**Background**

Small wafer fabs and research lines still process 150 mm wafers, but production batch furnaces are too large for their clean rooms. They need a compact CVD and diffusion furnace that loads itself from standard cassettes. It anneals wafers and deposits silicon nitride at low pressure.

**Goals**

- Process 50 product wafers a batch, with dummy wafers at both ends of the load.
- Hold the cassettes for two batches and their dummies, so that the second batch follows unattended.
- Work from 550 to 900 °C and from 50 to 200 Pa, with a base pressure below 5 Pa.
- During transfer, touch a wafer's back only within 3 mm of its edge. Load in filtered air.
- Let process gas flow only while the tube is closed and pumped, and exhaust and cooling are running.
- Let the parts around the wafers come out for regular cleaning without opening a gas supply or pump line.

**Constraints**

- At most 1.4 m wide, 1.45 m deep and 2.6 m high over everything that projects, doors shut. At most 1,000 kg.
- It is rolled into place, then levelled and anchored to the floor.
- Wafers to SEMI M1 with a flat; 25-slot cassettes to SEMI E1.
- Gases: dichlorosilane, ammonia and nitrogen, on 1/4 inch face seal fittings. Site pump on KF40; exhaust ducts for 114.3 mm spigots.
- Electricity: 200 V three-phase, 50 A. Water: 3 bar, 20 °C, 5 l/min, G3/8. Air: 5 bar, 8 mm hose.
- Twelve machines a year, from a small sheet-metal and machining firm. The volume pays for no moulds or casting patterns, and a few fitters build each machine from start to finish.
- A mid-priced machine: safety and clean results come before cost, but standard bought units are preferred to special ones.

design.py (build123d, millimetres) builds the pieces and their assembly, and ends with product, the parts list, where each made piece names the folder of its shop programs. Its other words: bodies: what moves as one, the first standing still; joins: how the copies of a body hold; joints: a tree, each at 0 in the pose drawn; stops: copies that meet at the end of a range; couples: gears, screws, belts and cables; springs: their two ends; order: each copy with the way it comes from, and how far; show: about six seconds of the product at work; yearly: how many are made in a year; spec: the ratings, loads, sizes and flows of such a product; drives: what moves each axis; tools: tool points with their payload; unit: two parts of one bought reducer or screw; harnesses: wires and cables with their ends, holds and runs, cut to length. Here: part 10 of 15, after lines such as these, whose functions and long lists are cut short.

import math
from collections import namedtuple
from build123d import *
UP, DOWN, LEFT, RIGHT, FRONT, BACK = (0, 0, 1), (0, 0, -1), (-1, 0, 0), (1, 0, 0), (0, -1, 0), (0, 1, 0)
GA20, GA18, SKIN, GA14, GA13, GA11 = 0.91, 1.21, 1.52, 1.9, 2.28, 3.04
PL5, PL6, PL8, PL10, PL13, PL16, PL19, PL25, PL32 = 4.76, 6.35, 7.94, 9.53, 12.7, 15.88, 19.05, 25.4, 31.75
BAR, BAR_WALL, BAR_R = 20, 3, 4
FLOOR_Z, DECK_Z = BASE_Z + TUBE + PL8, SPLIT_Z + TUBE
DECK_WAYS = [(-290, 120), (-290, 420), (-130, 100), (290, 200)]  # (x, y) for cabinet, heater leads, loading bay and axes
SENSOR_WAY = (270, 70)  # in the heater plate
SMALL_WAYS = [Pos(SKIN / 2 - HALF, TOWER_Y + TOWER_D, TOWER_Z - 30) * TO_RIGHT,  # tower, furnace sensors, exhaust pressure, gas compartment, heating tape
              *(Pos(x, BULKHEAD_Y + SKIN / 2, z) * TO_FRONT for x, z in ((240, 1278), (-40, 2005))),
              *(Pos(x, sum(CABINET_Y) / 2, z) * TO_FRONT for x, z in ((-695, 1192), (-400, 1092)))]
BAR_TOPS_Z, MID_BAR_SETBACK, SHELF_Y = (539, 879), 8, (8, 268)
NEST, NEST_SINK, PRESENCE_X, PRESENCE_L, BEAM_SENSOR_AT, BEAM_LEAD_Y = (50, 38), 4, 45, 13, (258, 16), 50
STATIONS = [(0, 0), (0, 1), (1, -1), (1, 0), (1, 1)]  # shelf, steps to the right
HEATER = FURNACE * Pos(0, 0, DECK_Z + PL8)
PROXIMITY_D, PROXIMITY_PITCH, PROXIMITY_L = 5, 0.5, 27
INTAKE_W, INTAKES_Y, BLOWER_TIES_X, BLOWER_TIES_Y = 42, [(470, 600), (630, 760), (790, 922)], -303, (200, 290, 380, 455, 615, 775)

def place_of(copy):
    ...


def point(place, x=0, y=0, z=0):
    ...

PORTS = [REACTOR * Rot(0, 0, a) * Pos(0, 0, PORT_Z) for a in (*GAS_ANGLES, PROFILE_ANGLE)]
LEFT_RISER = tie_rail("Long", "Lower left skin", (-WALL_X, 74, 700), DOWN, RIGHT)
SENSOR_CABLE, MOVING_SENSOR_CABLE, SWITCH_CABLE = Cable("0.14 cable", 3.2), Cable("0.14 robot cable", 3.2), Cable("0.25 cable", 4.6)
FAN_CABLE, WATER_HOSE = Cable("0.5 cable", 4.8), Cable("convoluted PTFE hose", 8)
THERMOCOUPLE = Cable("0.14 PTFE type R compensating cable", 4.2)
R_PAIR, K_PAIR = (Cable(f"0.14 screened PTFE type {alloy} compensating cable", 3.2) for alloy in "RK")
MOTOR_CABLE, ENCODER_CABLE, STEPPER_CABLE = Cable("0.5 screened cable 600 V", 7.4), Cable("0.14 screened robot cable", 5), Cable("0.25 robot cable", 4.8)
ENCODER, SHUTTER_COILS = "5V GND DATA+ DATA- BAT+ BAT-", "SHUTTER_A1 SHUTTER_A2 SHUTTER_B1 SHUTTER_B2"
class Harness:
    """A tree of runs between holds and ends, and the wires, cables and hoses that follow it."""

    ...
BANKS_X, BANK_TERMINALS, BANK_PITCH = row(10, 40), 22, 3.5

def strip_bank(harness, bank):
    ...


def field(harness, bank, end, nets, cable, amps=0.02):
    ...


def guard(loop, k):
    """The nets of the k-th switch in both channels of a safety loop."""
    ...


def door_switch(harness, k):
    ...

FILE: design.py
def wire_loading_bay():
    """Cassette and beam sensors, the loading doors' switches and the blowers."""
    bay = Harness("Loading bay")
    riser = bay.rail(LEFT_RISER, 1050, 900, 750, 550, 300)
    through_deck = bay.fork((*DECK_WAYS[2], DECK_Z + 10), UP)
    under_deck = bay.bridge("Deck sheet-1", (-230, 76, DECK_Z), RIGHT, DOWN)
    for bank in (5, 6):
        bay.run(strip_bank(bay, bank), bay.bridge("Deck sheet-1", (BANKS_X[bank - 1], 170, DECK_Z + SKIN), BACK, UP),
                (BANKS_X[bank - 1] - 40, 120, DECK_Z + 25), through_deck)
    bay.run(through_deck, under_deck, (-315, 70, 1160), riser[0])
    for k, start in enumerate(bay.run(through_deck, bay.bridge("Deck sheet-1", (-10, 76, DECK_Z), RIGHT, DOWN)), 1):
        field(bay, 6, bay.run(start, bay.end(f"coded switch {k}", f"Coded switch-{k}", "lead", (0, BAR / 2, -7), BACK))[-1], guard("DOOR", k - 1), SWITCH_CABLE)
    for shelf, start in enumerate((riser[3], riser[1])):
        stations = [k for k, station in enumerate(STATIONS, 1) if station[0] == shelf]
        ties = bay.run(start, *(bay.mount(f"Shelf-{shelf + 1}", (x, 90, BAR_TOPS_Z[shelf]), RIGHT, DOWN) for x in (-290, -110, 90)))[1:]
        for k, tie in zip(stations[::-1], ties[::-1]):
            field(bay, 5 + (k == 5), bay.run(tie, bay.end(f"cassette {k}", f"Cassette sensor-{k}", "lead", (0, 0, -PRESENCE_L - 5), DOWN))[-1],
                  f"+24V_IN 0V_IN CASSETTE{k}", SENSOR_CABLE)
        for k, tie in enumerate(ties[::2] * (shelf == 0), 1):
            bay.run(tie, point(place_of(f"Beam sensor-{k}"), 0, BEAM_LEAD_Y), bay.end(f"beam {k}", f"Beam sensor-{k}", "M5 3", (0, 6, 18), BACK))
            field(bay, 6, f"beam {k}", "+24V_IN 0V_IN" + " BEAM" * (k == 2), SENSOR_CABLE)
    floor = bay.run(riser[-1], (-345, 68, 235), *(bay.bridge("Floor plate-1", (BLOWER_TIES_X, y, FLOOR_Z), BACK, UP) for y in BLOWER_TIES_Y))[2:]
    for k in (1, 2):
        field(bay, 5, bay.run(floor[2 * k + 1], bay.end(f"blower {k}", f"Blower-{k}", "lead", (30, -80, 9), FRONT))[-1], "+24V_FAN 0V_FAN", FAN_CABLE, 1.25)


def wire_furnace():
    """Thermocouples, the shutter's motor and sensors, and the switches of the two side doors."""
    furnace = Harness("Furnace sensors")
    riser = furnace.mast(2)
    at_bulkhead = furnace.bridge("Deck sheet-1", (SMALL_WAYS[1].position.X, 280, DECK_Z + SKIN), BACK, UP)
    for bank in (7, 8):
        furnace.run(at_bulkhead, strip_bank(furnace, bank))
    deck = [furnace.bridge("Deck sheet-1", (290, 500, DECK_Z + SKIN), BACK, UP),
            *(furnace.bridge("Heater plate-1", (310, y, DECK_Z + PL8), BACK, UP) for y in (630, 740, 850))]
    furnace.run(at_bulkhead, point(SMALL_WAYS[1]), *deck, riser[0])
    below = furnace.run(deck[-1], point(HEATER, *SENSOR_WAY), furnace.fork((*SENSOR_WAY, -50), DOWN, HEATER))[-1]
    for k, start in enumerate((deck[-1], riser[1], riser[3]), 1):
        field(furnace, 7, furnace.run(start, furnace.end(f"spike {k}", f"Spike thermocouple-{k}", "lead", (0, 13, 28), BACK))[-1],
              f"SPIKE{k}+ SPIKE{k}- LIMIT{k}+ LIMIT{k}-", THERMOCOUPLE)
    field(furnace, 7, furnace.run(below, furnace.end("profile", "Profile head-1", "push-pull 6", (0, 0, 42), UP))[-1],
          " ".join(f"PROFILE{k}{pole}" for k in (1, 2, 3) for pole in "+-"), THERMOCOUPLE)
    furnace.run(below, point(PORTS[2], 195, 0, 26), furnace.end("flange", "Flange thermocouple-1", "lead", (0, 0, 14), UP))
    field(furnace, 7, "flange", "LIMIT4+ LIMIT4-", K_PAIR)
    furnace.run(deck[1], furnace.end("shutter motor", "Shutter motor-1", "lead", (21, 0, 78), RIGHT))
    field(furnace, 8, "shutter motor", SHUTTER_COILS, STEPPER_CABLE, 1)
    under_plate = furnace.run(below, furnace.bridge("Heater plate-1", (295, 795, DECK_Z), FRONT, DOWN))[-1]
    for k, state in enumerate(("shut", "open"), 3):
        furnace.run(under_plate, furnace.end(f"shutter {state}", f"Home sensor-{k}", "lead", (0, 0, PROXIMITY_L), UP))
        field(furnace, 8, f"shutter {state}", f"+24V_IN 0V_IN {state.upper()}", SENSOR_CABLE)
    field(furnace, 8, furnace.run(below, door_switch(furnace, 1))[-1], guard("DOOR", 2), SWITCH_CABLE)
    field(furnace, 8, furnace.run(riser[-1], (260, 995, 1850), door_switch(furnace, 4))[-1], guard("STOP", 4), SWITCH_CABLE)
